Hello,

We place soldering cells in electronics factories, run them ourselves and keep them going at our own expense. We need a desktop soldering robot for through-hole boards, 300 machines a year.

The operator must be able to load one board while another is being soldered. Our largest panels measure 172.6 by 232.6 mm and are 1.6 mm thick. They lie solder side up, with parts hanging up to 100 mm below them. Smaller panels come too. Fine pins and heavy terminals sit anywhere on a panel. They want different tips and different wire, from 0.6 to 1.2 mm, and nobody is to change either during a board. Every joint should be reachable from each of the four sides.

Panel and fixture weigh up to 10 kg, and we want to hang 1 kg more on the head. Moves across the board should reach 300 mm/s and come back to a joint within 0.1 mm. A tip that lands on a part must give way by at least 5 mm.

Each machine gets 1,100 mm of bench width and 1,000 mm of depth, with all travel and cables inside that, and 1,200 mm of height. Our lift trolleys take 85 kg. The bench has 220 V and compressed air at 6 bar. The rated load is 750 W, and tips run at up to 450 °C. Each tip must have less than 2 ohm to mains earth. Flux fume and solder splashes are daily life.

At an emergency stop, nothing hot may come down. Our technicians repair on the bench, so they must reach the drive electronics with a screwdriver while whatever carries the boards stays in place. They must also be able to unplug and swap an iron or a wire feed without opening the machine.

Regards,
Operations

---

## One board loaded while the other is soldered

Two boards have to be in the machine, and one must stand still while the head works on the other. I give each its own table, 280 by 440 mm, which runs fore and aft by 300 mm under a fixed bridge. The head then needs only X, Z and a turn.

Fixed tables under a moving bridge would also work. But that bridge would carry beam and columns, about 11 kg with the X rails and motor, besides the head, on two drives that must stay in step. An arm from one column loses too: for the same beam and length, a load at the free end bends it 16 times as far as a load in the middle of a beam on two supports (L³/3 against L³/48).

The board rests on posts at 118.4 mm above the table, which leaves the 100 mm for hanging parts. The posts' slots and the 20 mm hole grid let a nest take other panel sizes.

## Two tips and two wires on one turning head

Two tips without a tip change mean two irons, each with its own feeder. Two separate heads would have to step aside for each other. They would need the X, Z and turning drives twice, and a beam longer by a carriage's 124 mm at each end, to park the one that isn't soldering.

So both irons hang from one turning shaft. The right one is fixed in height. The left one hangs on an air slide of 50 mm stroke: its tip is 25 mm below the right one when lowered and 25 mm above it when raised. At 5 bar, which a regulator sets from the bench's 6, a 10 mm bore gives 39 N, against less than 10 N of iron and plates.

Each iron floats 6 mm on a miniature rail. Its spring is pressed from 58 to 45 mm at about 0.3 N/mm, so it gives way at about 4 N plus the iron's own weight.

## How far each tip reaches

The shaft travels 540 mm, from x = -272 to 268, and the boards' outer edges lie at ±248. The right tip sits 19 mm off the shaft and covers both boards' width at any angle. The left tip is 75 mm off. With the head at 0 it stops at x = 193, 55 mm short of the right board's edge, so the head turns half round for that strip.

## Belts, and what they have to pull

At 300 mm/s a screw of 5 mm lead turns at 3,600 rpm, where a stepper has lost most of its torque. A 20-tooth, 3 mm pitch pulley moves 60 mm a turn and needs 300 rpm for 300 mm/s. X, both Y and Z share this drive: NEMA 23 motor, 15 mm steel-cord belt, idler and clamp.

- **Motor:** 1.26 N m on a 9.55 mm radius holds 132 N; I count on 80 N running.
- **Y:** table, saddle and posts weigh about 7 kg, with the load 17 kg. At 3 m/s² that is 51 N, plus about 10 N of friction.
- **X:** about 15 kg with full reels needs 45 N, plus friction.
- **Turn:** 0.4 N m through 20 to 60 teeth holds 1.2 N m and runs at 0.8. A head of 2 kg at 80 mm, brought to 180 degrees/s in 0.1 s, needs 0.4; with 1 kg more hung there, 0.6.

Each table runs on one 20 mm rail with two blocks. A 100 N load at the table's edge, 150 mm from the rail, is 15 N m, little for two such blocks. On the beam, 150 N hangs about 100 mm forward. Two 15 mm rails 60 mm apart take that as a pair of 250 N.

The head's shaft is 22 mm thick below its bearings and 12 mm over its last 75 mm. At 12 mm throughout, the thick length would be 11 times as flexible.

## Nothing hot comes down

The slide weighs about 40 N. Two tension springs carry 17 N at the top and 38 N at the bottom, so they never lift it. With 1 kg added, 33 N is left for the motor at the top. Without current that would fall, so the Z motor has a power-off brake: 2 N m, or 209 N at the belt. The stop button opens a relay that cuts all drivers and the brake's coil. It also cuts the air valve, whose rest position raises the left iron.

## Wire from 0.6 to 1.2 mm between one pair of gears

A driven roller and a knurled piercing wheel grip the wire, and gears join them. If the wheel alone took up the wire's size, the gears would move 0.6 mm apart, and their contact ratio would fall below 1. So the roller has two grooves, with floors of 15.8 and 15.0 mm diameter. The wheel's lever moves only 0.26 mm, for nips of 0.45 to 0.71 and 0.85 to 1.11 mm.

## A frame sawn from profiles

At 300 a year no piece needs a mould. Beds, beam, columns, cross members and saddles are sawn from 6063 profiles, and milled where rails, blocks and tables bear on them. Skins are laser-cut from 1.5 mm sheet and mostly folded, with a 2 mm floor. Most plates are 6061, laser-cut and drilled; the tables are routed. The turning shaft is 42CrMo4, ground and chromed where it shows. Rails, motors, belts, bearings, air slide, heaters and supplies are bought.

Solder splashes decide the covers. A fixed cover runs over each Y drive, between the saddle's two legs, and a strip covers the beam's front, but for the gaps that the carriage's arms need.

## Power, heat and leads

One 24 V supply of 350 W feeds the drives, and two of 48 V and 200 W feed the heaters, which take 100 W each. The heater supplies hang in two stations outside the left column, within reach of the operator. An iron's barrel begins 97 mm above its tip. Each iron's lead has five cores, the fifth of which earths the tip.

The head's cables run through the left column and the beam, and the irons' leads come up outside from the stations. All pass through a carrier of 50 mm radius to a box behind the head. Both feeders, both irons, Z, the turn and the lift's switches plug into its rear from outside.

## Building it and mending it

Floor and electrics come first, then cheeks, cross members and rear panel. The Y modules are built on the bench, with their belts already clamped, and bolted in. Decks, fascia, saddles, covers and tables follow. Then come columns, beam, X carriage, Z unit, turning unit, feeders, irons and stations.

Drivers, fuses, relay and control board have their terminals under three separate decks, which come off with the tables in place.

## The brief, point by point

- **Bench space:** met as drawn; 970 mm wide and 880 deep with travel and cables, 1,080 high. The longer travel may leave only 24 mm of width and 37 of depth for the guards, so their fit is still to be checked, and the fume filter's too.
- **Mass:** estimated at 68 kg against 85, without guards, fume suction and longer travel; to be weighed with them.
- **Panel size, 100 mm below:** met; 118.4 mm is free.
- **Loading during soldering:** missed as yet. There are two tables, but nothing guards the hands that load one board from the head that works on the other. Each table needs a guard with an interlocked door that opens only below the wire feeders, as these overhang both tables. While open, it stops that table and keeps the irons off it, so some joints by the other board's inner edge must wait.
- **10 kg a table, 1 kg on the head:** met by the forces above.
- **Four sides, right iron:** met. The nest's middle lies 30 mm behind the table's. One 20 mm pitch further back, a quarter turn one way would leave 16 mm of the rear edge.
- **Four sides, left iron:** missed. It reaches every joint from one of 0 and 180 degrees, but not from both: 55 mm of the right board and 51 mm of the left are reached from one side only. At a quarter turn it leaves a strip along the front or rear edge, up to 52 mm wide. X needs 2 × (248 + 75) = 646 mm of travel, each table 233 + 2 × 75 = 383. The machine grows heavier, and to at most 1,076 by 963 mm.
- **Speed:** met, 300 mm/s in X and Y.
- **0.1 mm return:** to be tested. There are no encoders, and a tip yields an estimated 0.04 mm per newton.
- **5 mm give:** met, 6 mm.
- **Wire range, no change during a board:** met. Between thin and thick wire, though, a lid comes off and the roller is reset.
- **220 V, 750 W:** to be tested. I reckon the supplies at 85% efficiency, so the drives' one draws up to 350 / 0.85 = 412 W. Two heaters of 200 W would add 471 W and pass 750 W. At 100 W each they add 235 W, which makes 647 W and leaves 103 W for the fume suction. They warm up slower, and whether they keep a tip hot on heavy terminals is to be tested too, as is the draw's fit with the 6 A inlet fuse.
- **450 °C, under 2 ohm:** to be tested; I expect 0.4 ohm.
- **Fume and splashes:** missed in part. Against splashes there are covers, wipers and bearing seals, to be tested. For the operator's lungs, a suction nozzle must sit by the tips, with its filter off the head and its hose outside the cable carrier, which is full.
- **Emergency stop:** missed as yet. The brake holds the head, but it can sink a little before the brake bites. A delayed relay must keep the Z driver's current on until then, while the stop button cuts its step pulses at once. If the air fails, a raised left iron sinks. A spring of over 10 N must carry it. The relay's circuit and delay have to be worked out, and the spring's place among the tubes and leads that hang by the air slide.
- **Repair access:** missed in part. The terminals of two of the seven drivers, the mains terminal strip and the outer screws of the control board lie under a table wherever it stands, so they need a very short screwdriver, or the table off. They must move to floor that the tables can uncover; the layout has to be worked out.
- **Swapping by plug:** met. The two feeders' plugs are alike, as are the two irons', so each plug and its socket must get a label, left or right, which the model lacks.
- **300 a year:** met by these processes.

## Open points

The model that follows has none of the changes listed here yet.

- **Release waits for:** guards, Z delay, lift spring, fume suction, longer travel, floor layout, plug labels, and the tests named above.

design.py (build123d, millimetres) builds the pieces and their assembly, and ends with product, the parts list, where each made piece names the folder of its shop programs. Its other words: bodies: what moves as one, the first standing still; joins: how the copies of a body hold; joints: a tree, each at 0 in the pose drawn; stops: copies that meet at the end of a range; couples: gears, screws, belts and cables; springs: their two ends; cables: drawn only; order: each copy with the way it comes from, and how far; show: about six seconds of the product at work; slings: cloth or cord fast to two bodies; carries: the load of its use; yearly: how many are made in a year; spec: the ratings, loads, sizes and flows of such a product; drives: what moves each axis; tools: tool points with their payload. Part 1 of 5:

FILE: design.py
"""Desktop soldering robot: two Y tables under a bridge with X, Z and R, two irons, two wire feeders, two stations."""

import math
from functools import cache

from build123d import *


# ---------------------------------------------------------------- sizes

CLEAR = {2.5: 2.9, 3: 3.4, 4: 4.5, 5: 5.5, 6: 6.6, 8: 9}  # ISO 273 medium
CAP_HEAD = {3: 5.5, 4: 7, 5: 8.5, 6: 10}  # ISO 4762
BUTTON_HEAD = {2.5: (4.7, 1.4), 3: (5.7, 1.65), 4: (7.6, 2.2), 5: (9.5, 2.75), 6: (10.5, 3.3)}  # ISO 7380
CLINCH = {3: (4.2, 6.3, 1.5), 4: (5.4, 7.9, 2)}  # self-clinching nuts: hole, body, height
HEX_KEY = {2.5: 2, 3: 2.5, 4: 3, 5: 4, 6: 5}
SHEET_T = BEND_R = 1.5
EDGE = 0.4  # lead-in of seats and shaft ends
STEP_R = 2  # in the root of a milled step
SEAT_STOCK, DATUM = 0.8, (3, 2.5)  # what the profiles have over for milling their seats; width and height of the edge that a rail is pushed against
RIGHT, LEFT, BACK, FRONT, UP, DOWN = (1, 0, 0), (-1, 0, 0), (0, 1, 0), (0, -1, 0), (0, 0, 1), (0, 0, -1)
SIDES = (-1, 1)

# Base
HALF_W, CHEEK_T = 356, 10
SKIN_X = HALF_W + SHEET_T
FOOT_H, FLOOR_T = 20, 2
FLOOR_Z = FOOT_H + FLOOR_T
FRONT_Y, REAR_Y, DECK_Z = 10, 680, 135
PAN_FRONT_Z, PAN_REAR_Z = 80, 38
LIP_Z0, LIP_Z1, SLOPE_Y, SEAM_Y = 74, 95, 50, 71.5
SLOPE = Plane(origin=(0, SLOPE_Y / 2, (LIP_Z1 + DECK_Z) / 2), x_dir=RIGHT, z_dir=(0, LIP_Z1 - DECK_Z, SLOPE_Y))
SKIRT, FASCIA_EAR, FASCIA_RELIEF = 20, 25, 2  # depth of the side flanges, half length of the fascia's, width of the reliefs beside them
BUTTON_X, STOP_X, KEYPAD_X = (-160, 38, 105, 162, 210, 306), 258, -55
BUTTON_D, STOP_D, KEYPAD, KEYPAD_CUT = 19, 16, (125, 51), (116, 40)
ROCKER_X, ROCKER_Z, ROCKER_CUT = (186, 262), 45, (26, 23)
SOCKET_AT = (-283, FRONT_Y, 41)
DSUB_CUT, DSUB_PITCH = (18, 10), 25  # D-sub, 9 ways
PANEL_Y = REAR_Y - FLOOR_T  # inner face of the rear panel
PANEL_Z = 75
PAN_VENT_Y, PAN_VENTS, FAN_VENTS = 130, (50, 5, 20, 21), (40, 4, 7, 7)  # vents: length, width, pitch, count
INLET_X, FAN_X, SERIAL_X, REGULATOR_X, GLAND_X = 290, 30, -45, -250, (-325, -295)
INLET_CUT, INLET_PITCH, FAN_PITCH, REGULATOR_PITCH = (48, 28), 60, 50, 34
FOOT_SPOTS = [(s * 335, y, FOOT_H) for s in SIDES for y in (75, 615)]
FLOOR_SCREW_Y, DECK_SCREW_Y, PANEL_SCREW_Z = (45, 245, 445, 645), (110, 320, 540), (52, 120)
DECK_SCREW_Z = DECK_Z - 13
FASCIA_SCREWS = [SLOPE.from_local_coords((0, y, -12)) for y in (-14, 14)]

# Electrics on the floor; all their terminals, and the screws that go in from above, lie under the three decks, clear of beds and cross members
DRIVER_AT = [(x, y, FLOOR_Z) for y in (410, 295) for x in (-317, -257)] + [(x, 295, FLOOR_Z) for x in (-60, 0, 60)]
SUPPLY_AT, RELAY_AT, FUSES_AT, STRIP_AT, EARTH_AT = (200, 300, FLOOR_Z), (72, 618, FLOOR_Z), (-25, 612, FLOOR_Z), (270, 425, FLOOR_Z), (305, 600, FLOOR_Z)
PANEL_EARTH_X, FRAME_EARTH_X = 235, 280
DRIVER_PITCH, RELAY_PITCH, FUSES_PITCH, STRIP_PITCH = 88, 60, 108, 76
SUPPLY_HOLES = [(x, y, 0) for x in (-75, 75) for y in (-25, 25)]
BOARD, BOARD_T, STANDOFF_H = (160, 100), 1.6, 12
BOARD_AT = (0, 425, FOOT_H + STANDOFF_H)
BOARD_HOLES = [(x, y, 0) for x in (-75, 0, 75) for y in (-45, 45)]
PORTS = {  # the board's plugs
    **{f"driver {k + 1}": (-58 + 15 * k + 11 * (k > 3), -42) for k in range(7)},
    **{f"button {k + 1}": (72, -28 + 11 * k) for k in range(6)},
    "head": (-72, 16.5), "X home": (-72, -6), "left Y home": (-72, -18), "right Y home": (-72, -30),
    "supply": (-62, 42), "fan": (-48, 42), "relay": (-26, 42), "stop": (-14, 42), "keypad": (14, 42), "pendant": (30, 42), "computer": (45, 42), "feed switch": (59, 42),
}

# Frame profile of columns and cross members
PROFILE, PROFILE_WALL, PROFILE_WEB, PORT_Y, PORT_D = (30, 100), 2, 10, 20, 5
CROSS_Y, CROSS_Z = (190, 530), 85
COLUMN_X, COLUMN_Y, COLUMN_Z0, COLUMN_Z1 = HALF_W + PROFILE[0] / 2, 610, FLOOR_Z, 764
COLUMN_BOLT_Z, COLUMN_COUNTERSINK, DUCT_Y, DUCT_Z, DUCT_D = (42, 115), 13.5, 36, 78, 18

# Rails: HGR 20 and 15 with HGH blocks, MGN 9
# size: rail height, hole pitch, screw, seat under its head; block width, length, height, hole pattern, screw
RAILS = {20: (17.5, 60, 5, 9, 44, 77.5, 30, (32, 36), 5), 15: (15, 60, 4, 9.7, 34, 61.4, 28, (26, 26), 4), 9: (6.5, 20, 3, 3, 20, 29, 10, (15, 10), 3)}
RAIL_OVERRUN = 6  # of each rail past its blocks at both ends: a loaded table at full speed squeezes a buffer by 3.2
BUFFER_D, BUFFER_H, BUFFER_DROP, END_STOP, END_STOP_PITCH = 12, 15, 18, (12, 20, 18), 10

# Belt drive that X, Y and Z share: HTD 3M, 20 teeth, 15 wide
PULLEY_TEETH, BELT_PITCH, PULLEY_D, FLANGE_D = 20, 3, 18.34, 24
PULLEY_HUB, PULLEY_SET_Z = (18, 7.5), -13.2  # the hub and its set screws lie toward the motor, beside the belt
BELT_W, BELT_T, BELT_H = 15, 1.2, 12.5  # width, back, middle above the rail's seat
NEMA23, NEMA23_L, NEMA23_PITCH, NEMA23_PILOT, NEMA23_FLANGE = 57, 56, 47.14, 38.1, 5
BRAKE_D, BRAKE_L = 50, 36
NEMA17, NEMA17_L, NEMA17_PITCH, NEMA17_PILOT, NEMA17_THREAD = 42, 40, 31, 22, 4.5
WEB_T = 8  # of Y beds and beam
IDLER_L, FORK_W, FORK_H, FORK_LEG, FORK_REACH, FORK_ROOT, TENSION_GAP = 18, 14, 25, 2.4, 28, 14, 6
FORK_LEAD_IN, IDLER_SEAT, IDLER_RELIEF, IDLER_BORE = 5.6, (12.99, 4), (11, 4.5), 7.5
CLAMP_L, CLAMP_H, CLAMP_X, CLAMP_SLOT, CLAMP_GRIP, KEEPER_T = 40, 27, (-5.8, 12.2), 1.3, 17.3, 8
CLAMP_SLOT_X = PULLEY_D / 2 + BELT_T / 2
CLAMP_SCREW_X = 0.5
CLAMP_SCREWS = [(CLAMP_SCREW_X, -7), (CLAMP_SCREW_X, 7)]
FLAG_REACH, FLAG_BLADE, FLAG_DROP, FLAG_SCREWS, SENSOR_PITCH = 26, 10, 19, (8, 15), 18
PLATE_T = 10  # of saddles, carriage, back plate and slide

# Y modules and tables
MODULE_X, BED_Z, BED_W, BED_WALL, BED_Y = 162, 108, 115, 3, (72, 677)
LEDGE, LEDGE_SCREW_X, LEDGE_SCREW_Y, DECK_GAP = (12, 4), 64, (150, 500), 0.75  # the decks lie on ledges of the beds
Y_COVER_Z, Y_COVER_T, Y_COVER_SKIRT, END_BLOCK, Y_CAP_T = 165, 2, 15, (108, 10), 2
Y_RAIL_X, Y_BELT_X, Y_CLAMP_Y, Y_MOTOR_Y, Y_FLAG_X, BED_SCREW_X = -10, 26, -25, 632, -42, 46
TABLE_Y, Y_RANGE, SADDLE, RISER_T, SADDLE_SUNK = 296, (-25, 275), (140, 160), 10, 3  # a table stops behind the fascia's slope, and leaves the stop button free
TABLE, TABLE_T, TABLE_Z, TABLE_COUNTERBORE, GRID = (280, 440), 12, 173, (10, 5.5), 20
SADDLE_Y, SADDLE_SCREWS = 276, [(x, y) for x in (-65, 65) for y in (-60, 60)]
TABLE_SCREWS = [(x, y + SADDLE_Y - TABLE_Y) for x, y in SADDLE_SCREWS]
CAP_SCREWS = {4: (42, 141), 2.5: (50, 157)}
POST_W, POST_H, POST_T, POST_FOOT, POST_LEDGE, POST_SCREW = 36, 120, 10, 35, (4.5, 1.6), 28
POST_SLOT, POST_SLOT_W = (19, 29), 5  # two posts that face each other slide by one pitch of the grid between them
OUTER_POSTS = [(x, -82, 180) for x in (-40, 40)] + [(x, 142, 0) for x in (-40, 40)] + [(s * 82, y, -s * 90) for s in SIDES for y in (-40, 120)]
INNER_POSTS = [(x, y, 90) for x in (-42, 38) for y in (-20, 80)]
WORK, WORK_Y = (172.6, 232.6), 30  # further back, the right tip would miss the rear edge at a quarter turn

# Bridge
BEAM_Z, BEAM_H, BEAM_HALF, BEAM_WALL = 817, 106, 378, 4
BEAM_LIP_Y, BEAM_WEB_Y, BEAM_REAR_Y = 578, 604, 660
BEAM_TOP = BEAM_Z + BEAM_H / 2
END_PLATE_T, END_PLATE_Z = 8, 878
END_PLATE_SCREWS = [(BEAM_WEB_Y + WEB_T / 2, -40), (BEAM_WEB_Y + WEB_T / 2, 40), (BEAM_REAR_Y - 5, 48)]
STRIP_Y, STRIP_H, STRIP_T, STRIP_RETURN, STRIP_SCREW_Z = 555, 90, 2, 9, (-22, 24, 35)
BRACKET_X, BRACKET_Y, BRACKET_H, BRACKET_T, BRACKET_SCREWS = 378, (624, 790), 82, 3, [(360, 631), (360, 644)]
HEAD_X, X_RANGE, X_RAIL_Z, X_CLAMP_X, X_MOTOR_X, X_FLAG_Z = -242, (-8, 532), 30, -24, 348, 42  # the R shaft runs 20 past the outer edge of both nests
BEAM_WINDOW = (0, X_MOTOR_X + 10, NEMA23 + 7, NEMA23 + 27, 6)
CARRIAGE_L, CARRIAGE_H, CARRIAGE_ARM = 124, 120, 12
CHAIN_Y, CHAIN, CHAIN_WALL, CHAIN_R, CHAIN_PITCH, CHAIN_BEND_X, CHAIN_FIXED_X = 603, (38, 22), 3, 50, 25, 65, -250
CHAIN_TOP_Z = BEAM_TOP + CHAIN[1] / 2 + 2 * CHAIN_R
CHAIN_SCREWS = [(CHAIN_FIXED_X + x, BEAM_WEB_Y + WEB_T / 2) for x in (7, 17)]
CHAIN_MOVING_X, CHAIN_BRACKET, CHAIN_BRACKET_T = 38, (17, 30), 3  # from the head's middle; foot and height of the bracket there
CHAIN_HOLE_AT, CHAIN_HOLE_D, BEAM_DUCT_X = (CHAIN_FIXED_X - 75, 630), 25, COLUMN_X - 4

# Z unit; places on the back plate are (x from the head's middle, z)
Z_PLATE_Y, Z_PLATE_W, Z_PLATE_Z = 538, 102.6, (729, 1075)
Z_RAIL_X, Z_BELT_X, Z_CLAMP_Z, Z_MOTOR_Z, Z_FLAG_X, Z_SLIDE_Z, Z_GUIDE_L, Z_RANGE = -18, 18, 28, 1043, -29, 924, 144, (-100, 0)
Z_MOUNT, Z_MOUNT_H, Z_FOOT, Z_FOOT_Z, Z_SLIDE_W, Z_SLIDE_Z0 = 60, 33, (30, 10, 24), 736, 100, 831
Z_PLATE_SCREWS = [(x, BEAM_Z + z) for x in (-42, 42) for z in (-54, 54)]
Z_CABLE_HOLE, Z_CABLE_D = (-2, 1003), 14
SPRING_X, SPRING_Z, SPRING_H, SPRING_D, SPRING_WIRE, SPRING_FREE, SPRING_COILS = 43, (836, 1007), 14, 14, 1.1, 97, 66  # the pair carries 17 to 38 N of the slide's 40
SPRING_POST_D = 4
SPRING_HOOK = (SPRING_POST_D + SPRING_WIRE) / 2  # from a post's axis to the wire behind it
COVER_W, COVER_Y, COVER_Z, COVER_FACET, LID_T = 106, 400, (Z_PLATE_Z[0], 1076), 12, 4
COVER_SCREW_Z, HEAD_FLOOR_T, HEAD_FLOOR_SCREW_X = (745, 805, 1055), 2, (-40, 40)

# R unit; places are from the shaft's axis but for the shaft
SHAFT_X, SHAFT_Y, SHAFT_D, SHAFT_Z0 = -22, 440, 12, 652
SHAFT_BODY_D, SHAFT_NECK_Z = 22, 727  # only its end, which stands out of the cover with Z at the top, is thin
HOUSING_W, HOUSING_H, HOUSING_Z, HOUSING_LIP, HOUSING_EAR = 40, 88, 848, 3, 8
HOUSING_TOP, HOUSING_EARS, HOUSING_WINDOW = HOUSING_Z + HOUSING_H, (-12, HOUSING_H + 14), (36, HOUSING_H / 2, 28, HOUSING_H - 24, 8)
HOUSING_BACK = Z_PLATE_Y - RAILS[15][6] - PLATE_T - SHAFT_Y
HOUSING_SCREWS = [(-12, HOUSING_Z - 6), (12, HOUSING_Z - 6), (Z_RAIL_X - SHAFT_X, HOUSING_TOP + 7)]
R_BEARING, R_ABUTMENT = (17, 30, 7), 27  # 6903; bore of what bears on its outer ring
R_PULLEY_Z, R_SHAFT_TOP, R_MOTOR_X, R_BRACKET_T, R_SENSOR_Y = HOUSING_TOP + 8, HOUSING_TOP + 31, 48.3, 3, 36
R_PULLEYS = {20: 12.22, 60: 37.69}  # GT2: teeth, outside diameter
VANE_R, R_MOTOR_SHIFT = 24, 1
R_RANGE, R_STOP_R, R_STOP_ANGLE, VANE_FINGER = (-160, 185), 27, 55, (28.5, 3)
R_BLOCKED = 360 - (R_RANGE[1] - R_RANGE[0])  # by the stop post and the vane's finger
R_STOP_AT = (R_STOP_R * math.cos(math.radians(R_STOP_ANGLE)), R_STOP_R * math.sin(math.radians(R_STOP_ANGLE)), 0)
R_BRACKET_SCREWS = [(-15.5, -15.5, 0), (-15.5, 15.5, 0), (0, 26, 0)]
VANE_PIN_AT = (-15, 0, 0)  # a screw into the pulley clocks the vane, and takes the stop's torque

# Feeder arms, junction box and feeders
ARM_X, ARM_Z, ARM_H, ARM_T, ARM_SLOT_PITCH = (30, 178), 966, 80, 6, 28
ARM_Y = Z_PLATE_Y + PLATE_T
ARM_SCREWS = [(40, ARM_Z + z) for z in (-14, 14)]
LEAD_D, CLIP_SCREW, CLIP_REACH, CLIP_W, CLIP_T = 4.5, (68, 932), 9.5, 8, 1  # the clips of the irons' leads
BOX_W, BOX_Y, BOX_Z, BOX_EAR = 116, (ARM_Y + ARM_T, 655), (915, 1026), 19
BOX_SCREWS = [(68, ARM_Z + z) for z in (-14, 14)]
VALVE_AT, VALVE_PITCH, BOX_GROMMET_AT, BOX_GROMMET_D = (-42, 975), 50, (41, 1011), 16
ROUND_PLUG_D, ROUND_PLUG_L = 16, 38  # GX16
HEAD_PLUGS = {  # in the junction box's rear wall: x, z
    "left feeder": (-14, 930), "right feeder": (14, 930), "left iron": (-14, 956), "right iron": (14, 956), "lift": (-14, 982), "Z": (14, 982), "R": (-14, 1008),
}
FEEDER_X, FEEDER_Z, FEEDER_W = 111, 862, 65
FEEDER_Y, FEEDER_H = (-40, 44), (-31, 57)  # from the motor's face and the rollers' axes
FEEDER_WALLS, FEEDER_WEB, FEEDER_LID_T, WINDOW = (3, 6), 4, 3, (33, 19)
FEEDER_WALL_X = FEEDER_W / 2 - FEEDER_WALLS[1] / 2
LID_SCREW_Y, BODY_SCREW_Z = (-25, 25), (-15, 40)
SPOOL_T, SPOOL_TOP, SPOOL_WINDOW, SPINDLE_Z, SPINDLE = 6, 198, (32, 72, 135), 158, (12, 110)
SPOOL_SCREWS = [(x, ARM_Z - FEEDER_Z - z) for x in (-26, 26) for z in (0, ARM_SLOT_PITCH)]
GEAR_MODULE, GEAR_TEETH, GEAR_W, GEAR_BACKLASH, GEAR_Y = 0.8, 20, 4, 0.08, -16
ROLLER_X, ROLLER_D, WHEEL_D, ROLLER_L, WIRE_Y = GEAR_MODULE * GEAR_TEETH / 2, 16.2, 15.3, 10, -28
FEEDER_CABLE_Z, FEEDER_CABLE_D = 43, 12
GEAR_BORE, GEAR_SEAT, WIRE_SENSOR_Z = 7.98, 8.02, 35
PRESS_X, PRESS_Y, PRESS_HUB, PRESS_T = (-9, 3.5, 15.5), (-26, 17), 20, 10.9  # the pressure block, from its wheel's axis
PRESS_PIVOT, PRESS_STOP, SHOULDER, PRESS_STOP_D, PINCH_SWING = (10, -20), (10, 11), (5, 11), 5.4, 0.75
PINCH_SPRING, PINCH_SPRING_X, PINCH_Z, PRESS_SCREW = (4.8, 0.7, 7, 13), (7, 17), 5.5, (6, 16)  # outside, wire, coils, free length; its two seats
GUIDE_D, TUBE_COLLAR, TUBE_SET_Z = 6, 9, -18.5

# Head; places are from the shaft's axis
CLAMP_TOP, SHAFT_CLAMP_X, SHAFT_CLAMP_Z, SHAFT_CLAMP_D, SLIT, SLIT_ROOT = 687, (-19, 26), (645, 600), 32, 1.5, 4
SHAFT_SET_Z, PINCH_SCREWS, HANGER_SCREW_Z = 672, [(15, 656), (15, 676)], (612, 632)
HANGER, HANGER_Z = (14, 25), (581, 642)
DOWEL_D, DOWEL_TIGHT, DOWEL_FREE = 3, 2.98, 3.03  # m6, and its reamed holes
DOWEL_SLOT, DOWEL_DEPTH = (3.6, DOWEL_FREE, 1.25), 7
HANGER_DOWELS, ANGLE_DOWELS = [(-8, 622), (8, 622)], [(-9, 201.3), (9, 201.3)]
LIFT_X, LIFT_Z, LIFT_D, LIFT_TABLE_Z, LIFT_TRAVEL, LIFT_PORT_Z = (-48, -41), (548, 660), 25, (545, 625), 50, (560, 639)
ELBOW_L, ELBOW_TURNS = 17, (-55, 25)  # the lower one stands steeper, so that its tube clears the rising angle plate
LIFT_SPARE_HOLES = [(x, -LIFT_D / 2, z) for x in (-31, -25) for z in (650, 655)] + [(-31, -LIFT_D / 2, z) for z in (578, 586)]
LIFT_SWITCH_AT = [(-30, LIFT_D / 2, z) for z in (556, 638)]
ANGLE_T, ANGLE_R, ANGLE_SPAN, ANGLE_SLOT_SPAN, ANGLE_SCREWS = 8, (100, 205), 19, 14, [(-8, 196), (8, 196)]
TIP_Z, LEAN = {-1: 365, 1: 390}, 10
HOLDER_R, HOLDER_L, HOLDER_T, HOLDER_Y, HOLDER_LUG, LOCK_Z = 141, 92, 6, (-9, 36), (28, 13), 29
IRON_X, GUIDE_Y, FLOAT_X, FLOAT_TRAVEL, FLOAT_RAIL_L = 19, 24, 22.5, 6, 60
IRON_CLAMP_R, IRON_CLAMP_H, IRON_CLAMP_X, SPRING_POCKET, PINCH_Y = 128, 20, 33.5, 2, -16
FLOAT_SPRING = (6, 0.6, 24, 58)  # outside, wire, coils, free length
BARREL_D, BARREL_R, HEATER_D, HEATER_SEAT, BARREL_SET, BARREL_BORE = 18, (97, 180), 12, 35, 10, 6.5
ROD_D, ROD_Y, ROD_R, SWIVEL_R = 5, -26, (52, 150), 62
LINK, LINK_PITCH, LINK_SLANT, SWIVEL_HEAD = (44, 12, 8), 30, 45, (9, 14)

# Soldering stations
STATION, STATION_Z, STATION_LIP = (108, 160, 310), (238, 587), 12
STATION_X = -HALF_W - PROFILE[0] - STATION[0] / 2
STATION_Y = COLUMN_Y - PROFILE[1] / 2 + STATION[1] / 2
STATION_FEET = (88, 136)
STATION_SCREWS = [(x, z) for x in (-47.5, 47.5) for z in (-146, 41, 146)]
STATION_HANG = [(COLUMN_Y + y - STATION_Y, z) for y in (-PORT_Y, PORT_Y) for z in (-105, 105)]
DISPLAY, DISPLAY_Z, KEY_X, KEY_Z, KEY_D, POWER_AT = (45, 31), 85, (-19, 0, 19), 43, 10, (28, -44)
STATION_GLANDS, STATION_EARTH, STATION_VENTS = [(-20, -122), (-20, 122)], (20, -95), (64, 4, 12, 15)

PENDANT, PENDANT_Y = (88, 250, 27), 217

# ---------------------------------------------------------------- frames of the axes: x across, y along, z off the rail's seat

Y_FRAMES = [Pos(s * MODULE_X, 0, BED_Z) for s in SIDES]
X_FRAME = Plane(origin=(0, BEAM_WEB_Y, BEAM_Z), x_dir=DOWN, z_dir=FRONT).location
Z_FRAME = Plane(origin=(HEAD_X, Z_PLATE_Y, 0), x_dir=RIGHT, z_dir=FRONT).location
R_FRAME = Pos(HEAD_X + SHAFT_X, SHAFT_Y, 0)


class Slide:
    """A belt axis: its rails, where its belt runs, and what follows from them."""

    def __init__(self, frame, rail, rail_x, middle, length, travel, belt_x, clamp_y, anchor, motor, flag_x, flag_end, home):
        self.frame, self.rail, self.belt_x, self.middle, self.motor, self.length = frame, rail, belt_x, middle, motor, length
        _, pitch, _, _, _, block_l, self.height, pattern, _ = RAILS[rail]
        start, end = middle + travel[0] - length / 2, middle + travel[1] + length / 2
        self.rail_l, self.anchor = end - start + 2 * RAIL_OVERRUN, anchor
        self.rails = [(x, (start + end) / 2, 0) for x in rail_x]
        self.rail_holes = [(x, y + step, 0) for x, y, _ in self.rails for step in spaced(self.rail_l, pitch)]
        self.blocks = [(x, middle + s * (length - block_l) / 2, 0) for x in rail_x for s in SIDES]
        self.block_holes = [(x + u, y + v, self.height) for x, y, _ in self.blocks for u, v, _ in square(*pattern)]
        self.stops = [(belt_x, middle + clamp_y + run + s * (CLAMP_L / 2 + BUFFER_H + END_STOP[1] / 2), 0) for s, run in zip(SIDES, travel)]
        self.stop_holes = [spot for stop in self.stops for spot in shifted(pair(BACK, END_STOP_PITCH), stop)]
        self.idler = anchor + TENSION_GAP + FORK_REACH
        self.motor_holes = shifted(square(NEMA23_PITCH), (belt_x, motor, 0))
        self.clamp = (belt_x, middle + clamp_y, self.height)
        self.clamp_holes = shifted(CLAMP_SCREWS, self.clamp)
        self.flag = Pos(flag_x, middle + flag_end * length / 2, self.height) * Rot(0, 0, 90 + flag_end * 90)
        self.flag_holes = [(flag_x - flag_end * x, middle + flag_end * length / 2, self.height + PLATE_T / 2) for x in FLAG_SCREWS]
        self.sensor = (flag_x, middle + travel[home > 0] + flag_end * (length / 2 + FLAG_REACH - FLAG_BLADE / 2) + home, 0)
        self.sensor_holes = shifted(pair(BACK, SENSOR_PITCH), self.sensor)


def spaced(length, pitch):
    """Holes at a pitch, centred on a length."""
    count = int((length - pitch / 2) // pitch) + 1
    return [(k - (count - 1) / 2) * pitch for k in range(count)]


def square(a, b=None):
    return [(u * a / 2, v * (b or a) / 2, 0) for u in SIDES for v in SIDES]


def pair(way, pitch):
    return [tuple(Vector(way) * s * pitch / 2) for s in SIDES]


def shifted(spots, by):
    return [tuple(Vector(spot) + Vector(by)) for spot in spots]


Y_AXES = [Slide(f, 20, [Y_RAIL_X], SADDLE_Y, SADDLE[1], Y_RANGE, Y_BELT_X, Y_CLAMP_Y, BED_Y[0] + END_BLOCK[1], Y_MOTOR_Y, Y_FLAG_X, flag_end=1, home=-1) for f in Y_FRAMES]
Y_AXIS = Y_AXES[0]
X_AXIS = Slide(X_FRAME, 15, [X_RAIL_Z, -X_RAIL_Z], HEAD_X, CARRIAGE_L, X_RANGE, 0, X_CLAMP_X, -BEAM_HALF, X_MOTOR_X, -X_FLAG_Z, flag_end=-1, home=-1)
Z_AXIS = Slide(Z_FRAME, 15, [Z_RAIL_X], Z_SLIDE_Z, Z_GUIDE_L, Z_RANGE, Z_BELT_X, Z_CLAMP_Z, Z_FOOT_Z + Z_FOOT[1], Z_MOTOR_Z, Z_FLAG_X, flag_end=1, home=1)
AXES = [*Y_AXES, X_AXIS, Z_AXIS]

BED_HOLES = [(s * BED_SCREW_X, y + t * PORT_Y, 0) for s in SIDES for y in CROSS_Y for t in SIDES]
LEDGE_HOLES = [(s * LEDGE_SCREW_X, y, 0) for s in SIDES for y in LEDGE_SCREW_Y]
DECK_HOLES = [spot for s in SIDES for spot in shifted(LEDGE_HOLES, (s * MODULE_X, 0, DECK_Z))]
END_BLOCK_Y = (BED_Y[0] + END_BLOCK[1] / 2, BED_Y[1] - END_BLOCK[1] / 2)
END_BLOCK_HOLES, Y_COVER_HOLES = pair(RIGHT, 80), pair(RIGHT, 60)
Z_FOOT_HOLES = shifted(pair(RIGHT, 20), (Z_BELT_X, Z_FOOT_Z + Z_FOOT[1] / 2, 0))
BEAM_BOLTS = [(s * COLUMN_X, COLUMN_Y + t * PORT_Y, COLUMN_Z1) for s in SIDES for t in SIDES]
FLOOR_HOLES = (
    [spot for at in DRIVER_AT for spot in shifted(pair(BACK, DRIVER_PITCH), at)]
    + shifted(pair(BACK, RELAY_PITCH), RELAY_AT)
    + shifted(pair(RIGHT, FUSES_PITCH), FUSES_AT)
    + shifted(pair(BACK, STRIP_PITCH), STRIP_AT)
)
FLOOR_SCREWS = [(s * (HALF_W - CHEEK_T / 2), y, FOOT_H) for s in SIDES for y in FLOOR_SCREW_Y]
PANEL_SCREWS = [(s * (HALF_W - CHEEK_T / 2), PANEL_Y + SHEET_T, z) for s in SIDES for z in PANEL_SCREW_Z]


def on_panel(x, spots=((0, 0, 0),)):
    """Places on the outside of the rear panel."""
    return shifted(spots, (x, PANEL_Y + SHEET_T, PANEL_Z))


INLET_HOLES = on_panel(INLET_X, pair(RIGHT, INLET_PITCH))
FAN_HOLES = on_panel(FAN_X, [(x, 0, z) for x, z, _ in square(FAN_PITCH)])
CHAIN_EARS = shifted(pair(BACK, CHAIN[0] + 10), (CHAIN_MOVING_X, CHAIN_Y, CHAIN_TOP_Z))
CHAIN_BRACKET_HOLES = shifted(pair(UP, 18), (CHAIN_MOVING_X + 11, BOX_Y[1], CHAIN_TOP_Z))
BOX_HOLES = shifted(pair(UP, VALVE_PITCH), (VALVE_AT[0], BOX_Y[1], VALVE_AT[1]))

# ---------------------------------------------------------------- features

STANDING = (Align.CENTER, Align.CENTER, Align.MIN)


def outline(*corners):
    """A face through corners (x, y), or (x, y, radius) where they are rounded."""
    with BuildSketch() as sketch:
        Polygon(*[corner[:2] for corner in corners], align=None)
        for radius in {corner[2] for corner in corners if len(corner) > 2}:
            spots = [Vector(corner[:2]) for corner in corners if corner[2:] == (radius,)]
            fillet([v for v in sketch.vertices() if any((Vector(v) - spot).length < 1e-6 for spot in spots)], radius)
    return sketch.sketch


def both_sides(*corners):
    """The corners of a right half, and their mirror images."""
    return [*corners, *[(-corner[0], *corner[1:]) for corner in reversed(corners)]]


def folded(points, t=SHEET_T, r=BEND_R):
    """The corners of a folded sheet's section; the metal lies left of the line through points."""
    points = [Vector(p) for p in points]
    ways = [(b - a).normalized() for a, b in zip(points, points[1:])]
    near, far = [], []
    for point, a, b in zip(points, [ways[0], *ways], [*ways, ways[-1]]):
        other = point + Vector(UP).cross(a + b) * (t / (1 + a.dot(b)))
        turn = a.cross(b).Z
        radii = ([], []) if abs(turn) < 1e-6 else ([r + t], [r]) if turn > 0 else ([r], [r + t])
        near.append((point.X, point.Y, *radii[0]))
        far.append((other.X, other.Y, *radii[1]))
    return near + far[::-1]


def prism(plane, corners, start, end, mode=Mode.ADD):
    """An outline on plane, extruded from start to end along its normal."""
    extrude(plane.offset(start) * outline(*corners), amount=end - start, dir=plane.z_dir, mode=mode)


def turned(*profile, mode=Mode.ADD):
    """A profile of (radius, z), revolved about z."""
    revolve(Plane.XZ * outline(*profile), Axis.Z, mode=mode)


def block(xs, ys, zs, mode=Mode.ADD):
    with Locations((xs[0], ys[0], zs[0])):
        Box(xs[1] - xs[0], ys[1] - ys[0], zs[1] - zs[0], align=Align.MIN, mode=mode)


def about(size):
    return (-size / 2, size / 2)


def oblong(x, y, w, h, r=0):
    """The corners of a rectangle about (x, y)."""
    return [(x + u * w / 2, y + v * h / 2, *[r][: r > 0]) for u, v in ((-1, -1), (1, -1), (1, 1), (-1, 1))]


def hexagon(across):
    return [(across / math.sqrt(3) * math.cos(k * math.pi / 3), across / math.sqrt(3) * math.sin(k * math.pi / 3)) for k in range(6)]


def bosses(spots, way, d, length, mode=Mode.ADD):
    with Locations(*[Plane(origin=spot, z_dir=way) for spot in spots]):
        Cylinder(d / 2, length, align=STANDING, mode=mode)


def holes(spots, way, d, depth):
    bosses(spots, way, d, depth, Mode.SUBTRACT)


def cones(spots, way, d, depth):
    """Countersinks and lead-ins of 90 degrees, d across at the face."""
    with Locations(*[Plane(origin=spot, z_dir=way) for spot in spots]):
        Cone(d / 2, d / 2 - depth, depth, align=STANDING, mode=Mode.SUBTRACT)


def at_height(spots, z):
    return [(spot[0], spot[1], z) for spot in spots]


def seats(spots, way, frame=Pos()):
    """Places for screws that go in along way, their heads bearing at spots."""
    return [frame * Plane(origin=spot, z_dir=-Vector(way)).location for spot in spots]


ORIGIN = [(0, 0, 0)]

# ---------------------------------------------------------------- base


def vents(plane, t, length, width, pitch, count):
    """A row of slots through a sheet: each lies along the plane's x."""
    with BuildSketch(plane, mode=Mode.PRIVATE) as row:
        with GridLocations(0, pitch, 1, count):
            SlotOverall(length, width)
    extrude(row.sketch, amount=t, dir=plane.z_dir, mode=Mode.SUBTRACT)


@cache
def make_floor_pan():
    with BuildPart() as pan:
        prism(Plane.YZ, folded([(FRONT_Y, PAN_FRONT_Z), (FRONT_Y, FOOT_H), (REAR_Y, FOOT_H), (REAR_Y, PAN_REAR_Z)], FLOOR_T, FLOOR_T), -HALF_W, HALF_W)
        front = Plane.XZ.offset(-FRONT_Y)
        for x in ROCKER_X:
            prism(front, oblong(x, ROCKER_Z, *ROCKER_CUT), -FLOOR_T, 0, Mode.SUBTRACT)
        prism(front, oblong(SOCKET_AT[0], SOCKET_AT[2], *DSUB_CUT, 2), -FLOOR_T, 0, Mode.SUBTRACT)
        holes(shifted(pair(RIGHT, DSUB_PITCH), SOCKET_AT), BACK, CLEAR[2.5], FLOOR_T)
        holes(FOOT_SPOTS, UP, CLEAR[8], FLOOR_T)
        holes(FLOOR_SCREWS + at_height(shifted(SUPPLY_HOLES, SUPPLY_AT), FOOT_H), UP, CLEAR[4], FLOOR_T)
        holes(at_height(shifted(BOARD_HOLES, BOARD_AT), FOOT_H), UP, CLINCH[3][0], FLOOR_T)  # for clinch standoffs M3
        holes(FLOOR_HOLES, DOWN, CLINCH[4][0], FLOOR_T)
        holes([EARTH_AT], DOWN, 4, FLOOR_T)  # for a clinch stud M4
        vents(Plane((0, PAN_VENT_Y, FOOT_H), x_dir=BACK, z_dir=UP), FLOOR_T, *PAN_VENTS)  # air comes in ahead of the drivers' row
    return pan.part


@cache
def make_cheek():
    front, top, nose = FRONT_Y + FLOOR_T, DECK_Z - SHEET_T - BEND_R, SHEET_T + 1
    with BuildPart() as cheek:
        prism(Plane.YZ, [(front, FLOOR_Z + FLOOR_T), (front + FLOOR_T, FLOOR_Z), (PANEL_Y - FLOOR_T, FLOOR_Z), (PANEL_Y, FLOOR_Z + FLOOR_T), (PANEL_Y, top),
                         (SLOPE_Y + 1.5, top), (nose, LIP_Z1 - 2.5), (nose, PAN_FRONT_Z + 1), (front, PAN_FRONT_Z + 1)], *about(CHEEK_T))
        face = -CHEEK_T / 2
        holes([(face, y + s * PORT_Y, CROSS_Z) for y in CROSS_Y for s in SIDES], RIGHT, CLEAR[6], CHEEK_T)
        holes([(face, COLUMN_Y + s * PORT_Y, z) for s in SIDES for z in COLUMN_BOLT_Z], RIGHT, 6, CHEEK_T)
        holes([(face, COLUMN_Y + DUCT_Y, DUCT_Z)], RIGHT, DUCT_D, CHEEK_T)
        holes([(face, y, DECK_SCREW_Z) for y in DECK_SCREW_Y] + [(face, spot.Y, spot.Z) for spot in FASCIA_SCREWS], RIGHT, 4, CHEEK_T)
        holes([(0, y, FLOOR_Z) for y in FLOOR_SCREW_Y], UP, 4, 12)
        holes([(0, PANEL_Y, z) for z in PANEL_SCREW_Z], FRONT, 4, 12)
    return cheek.part


def frame_section():
    """The profile of columns and cross members: three ducts, and two webs with a screw port each."""
    inner, web = PROFILE[0] - 2 * PROFILE_WALL, PORT_Y + PROFILE_WEB / 2
    end = PROFILE[1] / 2 - PROFILE_WALL
    with BuildSketch() as section:
        RectangleRounded(*PROFILE, 2)
        RectangleRounded(inner, 2 * PORT_Y - PROFILE_WEB, 2, mode=Mode.SUBTRACT)
        with GridLocations(0, web + end, 1, 2):
            RectangleRounded(inner, end - web, 2, mode=Mode.SUBTRACT)
        with GridLocations(0, 2 * PORT_Y, 1, 2):
            Circle(PORT_D / 2, mode=Mode.SUBTRACT)
    return section.sketch


@cache
def make_cross_member():
    half = HALF_W - CHEEK_T
    with BuildPart() as member:
        extrude(frame_section(), amount=half, both=True)
        for s in SIDES:
            holes([(0, t * PORT_Y, s * half) for t in SIDES], (0, 0, -s), 6, 20)
        holes([(PROFILE[0] / 2, t * PORT_Y, s * MODULE_X + u * BED_SCREW_X) for s in SIDES for t in SIDES for u in SIDES], LEFT, 5, 22)
        holes([(PROFILE[0] / 2, PORT_Y, -FRAME_EARTH_X)], LEFT, 4, 10)  # for the frame's earth
    return member.part


@cache
def make_rear_panel():
    face = Plane.XZ.offset(-PANEL_Y - SHEET_T)
    with BuildPart() as panel:
        block((-HALF_W, HALF_W), (PANEL_Y, PANEL_Y + SHEET_T), (PAN_REAR_Z + 0.5, DECK_Z - SHEET_T))
        prism(face, oblong(INLET_X, PANEL_Z, *INLET_CUT, 2), 0, SHEET_T, Mode.SUBTRACT)
        prism(face, oblong(SERIAL_X, PANEL_Z, *DSUB_CUT, 2), 0, SHEET_T, Mode.SUBTRACT)
        vents(face.shift_origin((FAN_X, PANEL_Y + SHEET_T, PANEL_Z)), SHEET_T, *FAN_VENTS)
        holes(PANEL_SCREWS + on_panel(REGULATOR_X, pair(RIGHT, REGULATOR_PITCH)), FRONT, CLEAR[4], SHEET_T)
        holes(FAN_HOLES, FRONT, CLEAR[3], SHEET_T)
        holes(INLET_HOLES, FRONT, CLINCH[3][0], SHEET_T)
        holes(on_panel(PANEL_EARTH_X), FRONT, 4, SHEET_T)  # for a clinch stud M4
        holes(on_panel(SERIAL_X, pair(RIGHT, DSUB_PITCH)), FRONT, CLEAR[2.5], SHEET_T)
        holes([spot for x in GLAND_X for spot in on_panel(x)], FRONT, 12.3, SHEET_T)
        holes(on_panel(REGULATOR_X), FRONT, 10, SHEET_T)
    return panel.part


@cache
def make_fascia():
    flat = SKIN_X - SHEET_T - BEND_R
    across = Plane(origin=SLOPE.origin, x_dir=RIGHT, z_dir=-SLOPE.y_dir)
    with BuildPart() as fascia:
        prism(Plane.YZ, folded([(SEAM_Y, DECK_Z), (SLOPE_Y, DECK_Z), (0, LIP_Z1), (0, LIP_Z0), (FRONT_Y - 0.5, LIP_Z0)]), -SKIN_X, SKIN_X)
        for s in SIDES:  # room and reliefs for the ears
            prism(SLOPE, oblong(s * SKIN_X, 0, 2 * (SKIN_X - flat + SHEET_T), 2 * (FASCIA_EAR + FASCIA_RELIEF)), -SHEET_T, 0, Mode.SUBTRACT)
        prism(across, folded([(SKIN_X, -SKIRT), (SKIN_X, 0), (-SKIN_X, 0), (-SKIN_X, -SKIRT)]), -FASCIA_EAR, FASCIA_EAR)
        prism(SLOPE, oblong(KEYPAD_X, 0, *KEYPAD_CUT), -SHEET_T, 0, Mode.SUBTRACT)
        holes([SLOPE.from_local_coords((x, 0)) for x in BUTTON_X], -SLOPE.z_dir, BUTTON_D + 0.3, SHEET_T)
        holes([SLOPE.from_local_coords((STOP_X, 0))], -SLOPE.z_dir, STOP_D + 0.3, SHEET_T)
        holes(shifted(FASCIA_SCREWS, (-SKIN_X, 0, 0)), RIGHT, CLEAR[4] + 0.5, 2 * SKIN_X)
    return fascia.part


COLUMN_FRONT, DECK_INNER = COLUMN_Y - PROFILE[1] / 2, MODULE_X + BED_W / 2 + DECK_GAP


def side_deck(side):
    """Each deck comes off by itself, with the tables left on."""
    section = folded([(SKIN_X, DECK_Z - SKIRT), (SKIN_X, DECK_Z), (DECK_INNER, DECK_Z)])
    notch = [(SKIN_X, COLUMN_FRONT - 3), (HALF_W - 3, COLUMN_FRONT - 3), (HALF_W - 3, COLUMN_FRONT - 1), (HALF_W - BEND_R, COLUMN_FRONT - 1), (HALF_W - BEND_R, REAR_Y), (SKIN_X, REAR_Y)]
    with BuildPart() as deck:
        prism(Plane.XZ, [(side * x, *rest) for x, *rest in section], -REAR_Y, -BED_Y[0])
        prism(Plane.XY, [(side * x, y) for x, y in notch], DECK_Z - SKIRT, DECK_Z, Mode.SUBTRACT)
        holes([(side * SKIN_X, y, DECK_SCREW_Z) for y in DECK_SCREW_Y], (-side, 0, 0), CLEAR[4] + 0.5, SHEET_T)
        holes([spot for spot in DECK_HOLES if side * spot[0] > MODULE_X], DOWN, CLEAR[3] + 0.4, SHEET_T)
    return deck.part


def deck_rim(side):
    """The cut edge round a side deck's underside, which is broken; it begins and ends clear of the skirt."""
    clear, outer = 8, HALF_W - BEND_R
    corners = [(outer, COLUMN_FRONT + clear), (outer, REAR_Y), (DECK_INNER, REAR_Y), (DECK_INNER, BED_Y[0]), (SKIN_X - clear, BED_Y[0])]
    return [(side * x, y, DECK_Z - SHEET_T) for x, y in corners][::side]


@cache
def make_left_deck():
    return side_deck(-1)


@cache
def make_right_deck():
    return side_deck(1)


@cache
def make_middle_deck():
    with BuildPart() as deck:
        block(about(2 * (MODULE_X - DECK_GAP) - BED_W), (BED_Y[0], REAR_Y), (DECK_Z - SHEET_T, DECK_Z))
        holes([spot for spot in DECK_HOLES if abs(spot[0]) < MODULE_X], DOWN, CLEAR[3] + 0.4, SHEET_T)
    return deck.part


@cache
def make_control_board():
    with BuildPart() as board:
        with BuildSketch():
            Rectangle(*BOARD)
        extrude(amount=BOARD_T)
        holes(BOARD_HOLES, UP, 3.2, BOARD_T)
    return board.part


# ---------------------------------------------------------------- the belt drive that X, Y and Z share


@cache
def make_idler_fork():
    with BuildPart() as fork:
        root, mouth = FORK_ROOT - FORK_REACH, FORK_W / 2
        prism(Plane.YZ, [(-FORK_REACH, 0), (mouth, 0), (mouth, FORK_LEG), (root, FORK_LEG, STEP_R), (root, FORK_H - FORK_LEG, STEP_R), (mouth, FORK_H - FORK_LEG), (mouth, FORK_H), (-FORK_REACH, FORK_H)], *about(FORK_W))
        holes(ORIGIN, UP, 4.98, FORK_H)  # holds a dowel 5 m6
        cones([(0, 0, FORK_H)], DOWN, FORK_LEAD_IN, EDGE)
        holes([(0, -FORK_REACH, BELT_H)], BACK, 5, FORK_ROOT)
    return fork.part


@cache
def make_idler():
    """Two bearings 695 stop on shoulders; the bore between them keeps their spacer in line for the pin."""
    rim, seat, relief, end, face = FLANGE_D / 2 - 1, IDLER_SEAT[0] / 2, IDLER_RELIEF[0] / 2, IDLER_L / 2, BELT_W / 2 + 0.5
    half = [(PULLEY_D / 2, face), (rim, face), (rim, end), (seat + EDGE, end), (seat, end - EDGE), (seat, end - IDLER_SEAT[1]),
            (relief, end - IDLER_SEAT[1]), (relief, end - IDLER_RELIEF[1]), (IDLER_BORE / 2, end - IDLER_RELIEF[1])]
    with BuildPart() as idler:
        turned(*half, *[(r, -z) for r, z in reversed(half)])
    return idler.part


GROOVE_D, CLAMP_GROOVES = 2.2, [(CLAMP_SLOT_X - CLAMP_SLOT / 2 - 0.2, y, -KEEPER_T) for y in spaced(CLAMP_L - 2, BELT_PITCH)]


@cache
def make_belt_clamp():
    """Both ends of the belt are pushed into the slot from above, in plain view, where six teeth of each lie in the grooves; the keeper shuts them in.

    The idler's screw draws the belt to 40 N, which is what the motor's bearing takes. The drive's peak stretches
    the steel cords by under 1 mm, and a tooth can't climb out of the pulley with less than 3.8 mm of slack.
    """
    top, mouth = -KEEPER_T, CLAMP_SLOT / 2 + EDGE
    with BuildPart() as clamp:
        block(CLAMP_X, about(CLAMP_L), (-CLAMP_H, top))
        holes(CLAMP_GROOVES, DOWN, GROOVE_D, CLAMP_GRIP)
        prism(Plane.XY, oblong(CLAMP_SLOT_X, 0, CLAMP_SLOT, CLAMP_L), top - CLAMP_GRIP, top, Mode.SUBTRACT)
        prism(Plane.XZ, [(CLAMP_SLOT_X - mouth, top), (CLAMP_SLOT_X, top - mouth), (CLAMP_SLOT_X + mouth, top)], *about(CLAMP_L), Mode.SUBTRACT)
        holes(at_height(CLAMP_SCREWS, top), DOWN, 4, 10)
        holes([(CLAMP_SCREW_X, 0, top)], DOWN, 3, 7)
        for s in SIDES:
            holes([(CLAMP_SCREW_X, s * CLAMP_L / 2, -BUFFER_DROP)], (0, -s, 0), 4, 8.5)
    return clamp.part


KEEPER_COUNTERSINK = 7


@cache
def make_belt_keeper():
    screw = [(CLAMP_SCREW_X, 0, 0)]
    with BuildPart() as keeper:
        block(CLAMP_X, about(CLAMP_L), (-KEEPER_T, 0))
        holes(at_height(CLAMP_SCREWS, 0), DOWN, CLEAR[4], KEEPER_T)
        holes(screw, DOWN, CLEAR[3], KEEPER_T)
        cones(screw, DOWN, KEEPER_COUNTERSINK, 2)
    return keeper.part


@cache
def make_end_stop():
    """It stands between the belt's runs, where a buffer on the clamp meets it square on."""
    with BuildPart() as stop:
        block(about(END_STOP[0]), about(END_STOP[1]), (0, END_STOP[2]))
        holes(pair(BACK, END_STOP_PITCH), UP, CLEAR[5], END_STOP[2])
    return stop.part


@cache
def make_home_flag():
    blade = SHEET_T / 2
    with BuildPart() as flag:
        prism(Plane.XY, folded([(FLAG_SCREWS[1] + 4, 0), (-blade, 0), (-blade, -FLAG_REACH)]), 0, PLATE_T)
        block((-blade, blade), (-FLAG_REACH, FLAG_BLADE - FLAG_REACH), (-FLAG_DROP, 0))
        holes([(x, 0, PLATE_T / 2) for x in FLAG_SCREWS], FRONT, CLEAR[3], SHEET_T)
    return flag.part

def drive_holes(axis, depth):
    """What a bed, the beam and the back plate have alike under their rails: the face lies at z = 0."""
    holes(axis.rail_holes, DOWN, RAILS[axis.rail][2], depth)
    holes(axis.stop_holes, DOWN, 5, depth)
    holes(axis.motor_holes, DOWN, 4, depth)
    holes(axis.sensor_holes, DOWN, 3, depth)
    holes([axis.sensor], DOWN, 6, depth)


def rail_lands(axis, stock):
    """The corners of a web's face, toward -x: the edge beside the first rail, and a land of stock under each rail, which is milled away."""
    corners, (wide, high) = [], DATUM
    for k, (x, _, _) in enumerate(axis.rails):
        s = 1 if x > 0 else -1
        inner, outer = x - s * axis.rail / 2, x + s * axis.rail / 2
        edge = [(outer + s * wide, 0), (outer + s * wide, high), (outer - s * stock, high), (outer - s * stock, stock)] if k == 0 else [(outer, 0), (outer, stock)] * (stock > 0)
        corners += (edge + [(inner, stock), (inner, 0)] * (stock > 0))[::s]
    return corners


# ---------------------------------------------------------------- Y modules


LEDGE_H = DECK_Z - SHEET_T - BED_Z


def bed_section(stock=0):
    side, ledge, (wide, thick) = BED_W / 2, LEDGE_H, LEDGE
    corners = both_sides((side, -WEB_T - stock, *[stock][: stock > 0]), (side, ledge - thick, 1), (side + wide, ledge - thick, 1), (side + wide, ledge, 1), (side, ledge), (side, ledge + 3), (side - BED_WALL, ledge + 3), (side - BED_WALL, 0, 0.4))
    return corners[:len(corners) // 2] + rail_lands(Y_AXIS, stock) + corners[len(corners) // 2:]


@cache
def make_y_bed():
    with BuildPart() as bed:
        prism(Plane.XZ, bed_section(), -BED_Y[1], -BED_Y[0])
        drive_holes(Y_AXIS, WEB_T)
        holes([(Y_BELT_X, Y_MOTOR_Y, 0)], DOWN, NEMA23_PILOT + 0.2, WEB_T)
        holes(BED_HOLES, DOWN, CLEAR[5], WEB_T)
        holes(at_height(LEDGE_HOLES, LEDGE_H), DOWN, 3, LEDGE[1])
        holes([spot for y in END_BLOCK_Y for spot in shifted(END_BLOCK_HOLES, (0, y, 0))], DOWN, CLEAR[4], WEB_T)
    return bed.part


@cache
def make_y_end_block():
    top, face = Y_COVER_Z - Y_COVER_T - BED_Z, -END_BLOCK[1] / 2
    with BuildPart() as end:
        block(about(END_BLOCK[0]), about(END_BLOCK[1]), (0, top))
        prism(Plane.XZ, oblong(Y_RAIL_X - (Y_AXIS.rail + DATUM[0]) / 2, 0, 12, 2 * DATUM[1] + 3, 2), *about(END_BLOCK[1]), Mode.SUBTRACT)  # over the rail's edge
        holes([(Y_BELT_X, face, BELT_H)], BACK, CLEAR[5], END_BLOCK[1])
        for d, (x, z) in CAP_SCREWS.items():
            holes([(s * x, face, z - BED_Z) for s in SIDES], BACK, d, END_BLOCK[1])
        holes(END_BLOCK_HOLES, UP, 4, 12)
        holes(at_height(Y_COVER_HOLES, top), DOWN, 3, 9)
    return end.part


@cache
def make_y_end_cap():
    with BuildPart() as cap:
        prism(Plane.XZ, both_sides((BED_W / 2, DECK_Z + 0.6), (BED_W / 2, Y_COVER_Z, 2.5)), 0, Y_CAP_T)
        for d, (x, z) in CAP_SCREWS.items():
            holes([(s * x, 0, z) for s in SIDES], FRONT, CLEAR[d], Y_CAP_T)
    return cap.part


@cache
def make_y_cover():
    with BuildPart() as cover:
        prism(Plane.XZ, folded([(BED_W / 2, -Y_COVER_SKIRT), (BED_W / 2, 0), (-BED_W / 2, 0), (-BED_W / 2, -Y_COVER_SKIRT)], Y_COVER_T, 0.5), -BED_Y[1], -BED_Y[0])
        holes([spot for y in END_BLOCK_Y for spot in shifted(Y_COVER_HOLES, (0, y, 0))], DOWN, CLEAR[3], Y_COVER_T)
    return cover.part


def channel_section(wide, low, top, leg, root, stock):
    """A plate with two legs; its back and their ends are milled."""
    edge = [stock][: stock > 0]
    return both_sides((wide / 2, low - stock, *edge), (wide / 2, top + stock, *edge), (wide / 2 - leg, top + stock, *edge), (wide / 2 - leg, low + PLATE_T, root))


def saddle_section(stock=0):
    return channel_section(SADDLE[0], Y_AXIS.height, TABLE_Z - BED_Z, RISER_T, 1, stock)


@cache
def make_saddle():
    low, top, here = Y_AXIS.height, TABLE_Z - BED_Z, (0, -SADDLE_Y, 0)
    with BuildPart() as saddle:
        prism(Plane.XZ, saddle_section(), *about(SADDLE[1]))
        holes(shifted(Y_AXIS.block_holes, here), UP, CLEAR[5], PLATE_T)
        holes(at_height(shifted(Y_AXIS.block_holes, here), low + PLATE_T), DOWN, 10, SADDLE_SUNK)
        holes(shifted(Y_AXIS.clamp_holes, here), UP, CLEAR[4], PLATE_T)
        holes(shifted(Y_AXIS.flag_holes, here), FRONT, 3, 9)
        holes(at_height(SADDLE_SCREWS, top), DOWN, 5, 14)
    return saddle.part


@cache
def make_table():
    with BuildPart() as table:
        with BuildSketch():
            RectangleRounded(*TABLE, 2)
            with GridLocations(GRID, GRID, TABLE[0] // GRID, TABLE[1] // GRID):
                Circle(4 / 2, mode=Mode.SUBTRACT)
        extrude(amount=TABLE_T)
        holes(at_height(TABLE_SCREWS, TABLE_T), DOWN, CLEAR[5], TABLE_T)
        holes(at_height(TABLE_SCREWS, TABLE_T), DOWN, *TABLE_COUNTERBORE)
    return table.part


def post_body(*top):
    with BuildPart() as post:
        prism(Plane.YZ, [(0, 0), (POST_FOOT, 0), (POST_FOOT, POST_T), (POST_T, POST_T), *top], *about(POST_W))
        with BuildSketch():
            with Locations((0, sum(POST_SLOT) / 2)), GridLocations(GRID, 0, 2, 1):
                SlotCenterToCenter(POST_SLOT[1] - POST_SLOT[0], POST_SLOT_W, rotation=90)
        extrude(amount=POST_T, mode=Mode.SUBTRACT)
    return post.part


WORK_H = POST_H - POST_LEDGE[1]


@cache
def make_post():
    return post_body((POST_T, POST_H), (POST_LEDGE[0], POST_H), (POST_LEDGE[0], WORK_H), (0, WORK_H))


@cache
def make_support_post():
    """It stands under the board, and ends flat at the height of the ledges."""
    return post_body((POST_T, WORK_H), (0, WORK_H))


# ---------------------------------------------------------------- bridge


@cache
def make_column():
    """Its outer face lies at +x, its foot at z = 0."""
    length, face = COLUMN_Z1 - COLUMN_Z0, PROFILE[0] / 2
    bolts = [(face, s * PORT_Y, z - COLUMN_Z0) for s in SIDES for z in COLUMN_BOLT_Z]
    with BuildPart() as column:
        extrude(frame_section(), amount=length)
        holes([(0, s * PORT_Y, length) for s in SIDES], DOWN, 6, 20)
        holes(bolts, LEFT, CLEAR[6], PROFILE[0])
        cones(bolts, LEFT, COLUMN_COUNTERSINK, 4)
        holes([(face, y + STATION_Y - COLUMN_Y, z + middle - COLUMN_Z0) for y, z in STATION_HANG for middle in STATION_Z], LEFT, 5, 22)
        holes([(-face, s * DUCT_Y, DUCT_Z - COLUMN_Z0) for s in SIDES], RIGHT, DUCT_D, PROFILE_WALL + 2)
    return column.part


def beam_section(stock=0):
    """A box behind the web, and a channel before it; drawn as (down, forward) from the middle of the web's face."""
    side, lip, rear = BEAM_H / 2, BEAM_WEB_Y - BEAM_LIP_Y, BEAM_WEB_Y - BEAM_REAR_Y
    inner, back = side - BEAM_WALL, rear + BEAM_WALL
    corners = both_sides((side, rear, 2), (side, lip, 1), (inner, lip, 1), (inner, 0, 0.5))
    with BuildSketch() as section:
        add(outline(*corners[:4], *rail_lands(X_AXIS, stock), *corners[4:]))
        add(outline((inner, -WEB_T, 2), (inner, back, 1), (6 - inner, back, 2), (6 - inner, back + 6, 2), (-inner, back + 6, 2), (-inner, -WEB_T, 2)), mode=Mode.SUBTRACT)
    return section.sketch


def on_beam(spots):
    """Places of the product, as the beam has them."""
    return [Plane(X_FRAME).to_local_coords(Vector(spot)) for spot in spots]


@cache
def make_beam():
    rear = BEAM_WEB_Y - BEAM_REAR_Y
    with BuildPart() as beam:
        extrude(Plane.XZ * beam_section(), amount=BEAM_HALF, both=True)
        drive_holes(X_AXIS, WEB_T)
        holes([(0, X_MOTOR_X, 0)], DOWN, NEMA23_PILOT + 0.2, WEB_T)
        prism(Plane.XY, oblong(*BEAM_WINDOW), rear, rear + BEAM_WALL, Mode.SUBTRACT)  # the motor goes in here
        holes(on_beam(BEAM_BOLTS), LEFT, CLEAR[6], BEAM_WALL)
        holes(on_beam(at_height(BEAM_BOLTS, BEAM_TOP)), RIGHT, 11, BEAM_WALL)  # for the key
        holes(on_beam([(s * BEAM_DUCT_X, COLUMN_Y + DUCT_Y, COLUMN_Z1) for s in SIDES]), LEFT, DUCT_D, BEAM_WALL)
        holes(on_beam([(*CHAIN_HOLE_AT, BEAM_TOP)]), RIGHT, CHAIN_HOLE_D, BEAM_WALL)
        holes(on_beam(at_height(BRACKET_SCREWS, BEAM_TOP)), RIGHT, 4, BEAM_WALL)
        holes(on_beam(at_height(CHAIN_SCREWS, BEAM_TOP)), RIGHT, 4, 9)
        for s in SIDES:
            holes(on_beam([(s * BEAM_HALF, y, BEAM_Z + z) for y, z in END_PLATE_SCREWS]), (0, -s, 0), 4, 12)
    return beam.part


@cache
def make_beam_end_plate():
    front, tongue, shoulder = STRIP_Y + STRIP_T, STRIP_H / 2 - STRIP_T - 0.5, STRIP_Y + STRIP_RETURN + 0.5
    low, top = COLUMN_Z1 - BEAM_Z, END_PLATE_Z - BEAM_Z
    with BuildPart() as plate:
        prism(Plane.YZ, [(shoulder, low), (BEAM_REAR_Y, low), (BEAM_REAR_Y, top, 2), (shoulder, top, 2), (shoulder, tongue), (front, tongue, 3), (front, -tongue, 3), (shoulder, -tongue)], *about(END_PLATE_T))
        holes([(-END_PLATE_T / 2, y, z) for y, z in END_PLATE_SCREWS], RIGHT, CLEAR[4], END_PLATE_T)
        holes([(-END_PLATE_T / 2, BEAM_WEB_Y - BELT_H, 0)], RIGHT, CLEAR[5], END_PLATE_T)
        holes([(0, front, z) for z in STRIP_SCREW_Z], BACK, 3, 9)
    return plate.part


@cache
def make_beam_strip():
    with BuildPart() as strip:
        prism(Plane.YZ, folded([(STRIP_RETURN, STRIP_H / 2), (0, STRIP_H / 2), (0, -STRIP_H / 2), (STRIP_RETURN, -STRIP_H / 2)], STRIP_T, 3), -BEAM_HALF - END_PLATE_T, BEAM_HALF + END_PLATE_T)
        holes([(s * (BEAM_HALF + END_PLATE_T / 2), 0, z) for s in SIDES for z in STRIP_SCREW_Z], BACK, CLEAR[3], STRIP_T)
    return strip.part


@cache
def make_beam_bracket():
    """An upright with a window and a folded top edge; it stands at x = 0, on z = 0."""
    (front, rear), t, fold = BRACKET_Y, BRACKET_T, 13
    wall = Plane.YZ.offset(-t)
    with BuildPart() as bracket:
        prism(Plane.XZ, folded([(-24, 0), (0, 0), (0, BRACKET_H), (-fold, BRACKET_H)], t, t), -rear, -front)
        prism(wall, oblong(front + 65, 32, 90, 20, 4), 0, t, Mode.SUBTRACT)
        with BuildSketch(wall):
            with Locations((front + 105, 58)), GridLocations(0, 10, 1, 2):
                SlotOverall(70, 4)
        extrude(amount=t, mode=Mode.SUBTRACT)
        holes([(x - BRACKET_X, y, 0) for x, y in BRACKET_SCREWS], UP, CLEAR[4], t)
    return bracket.part
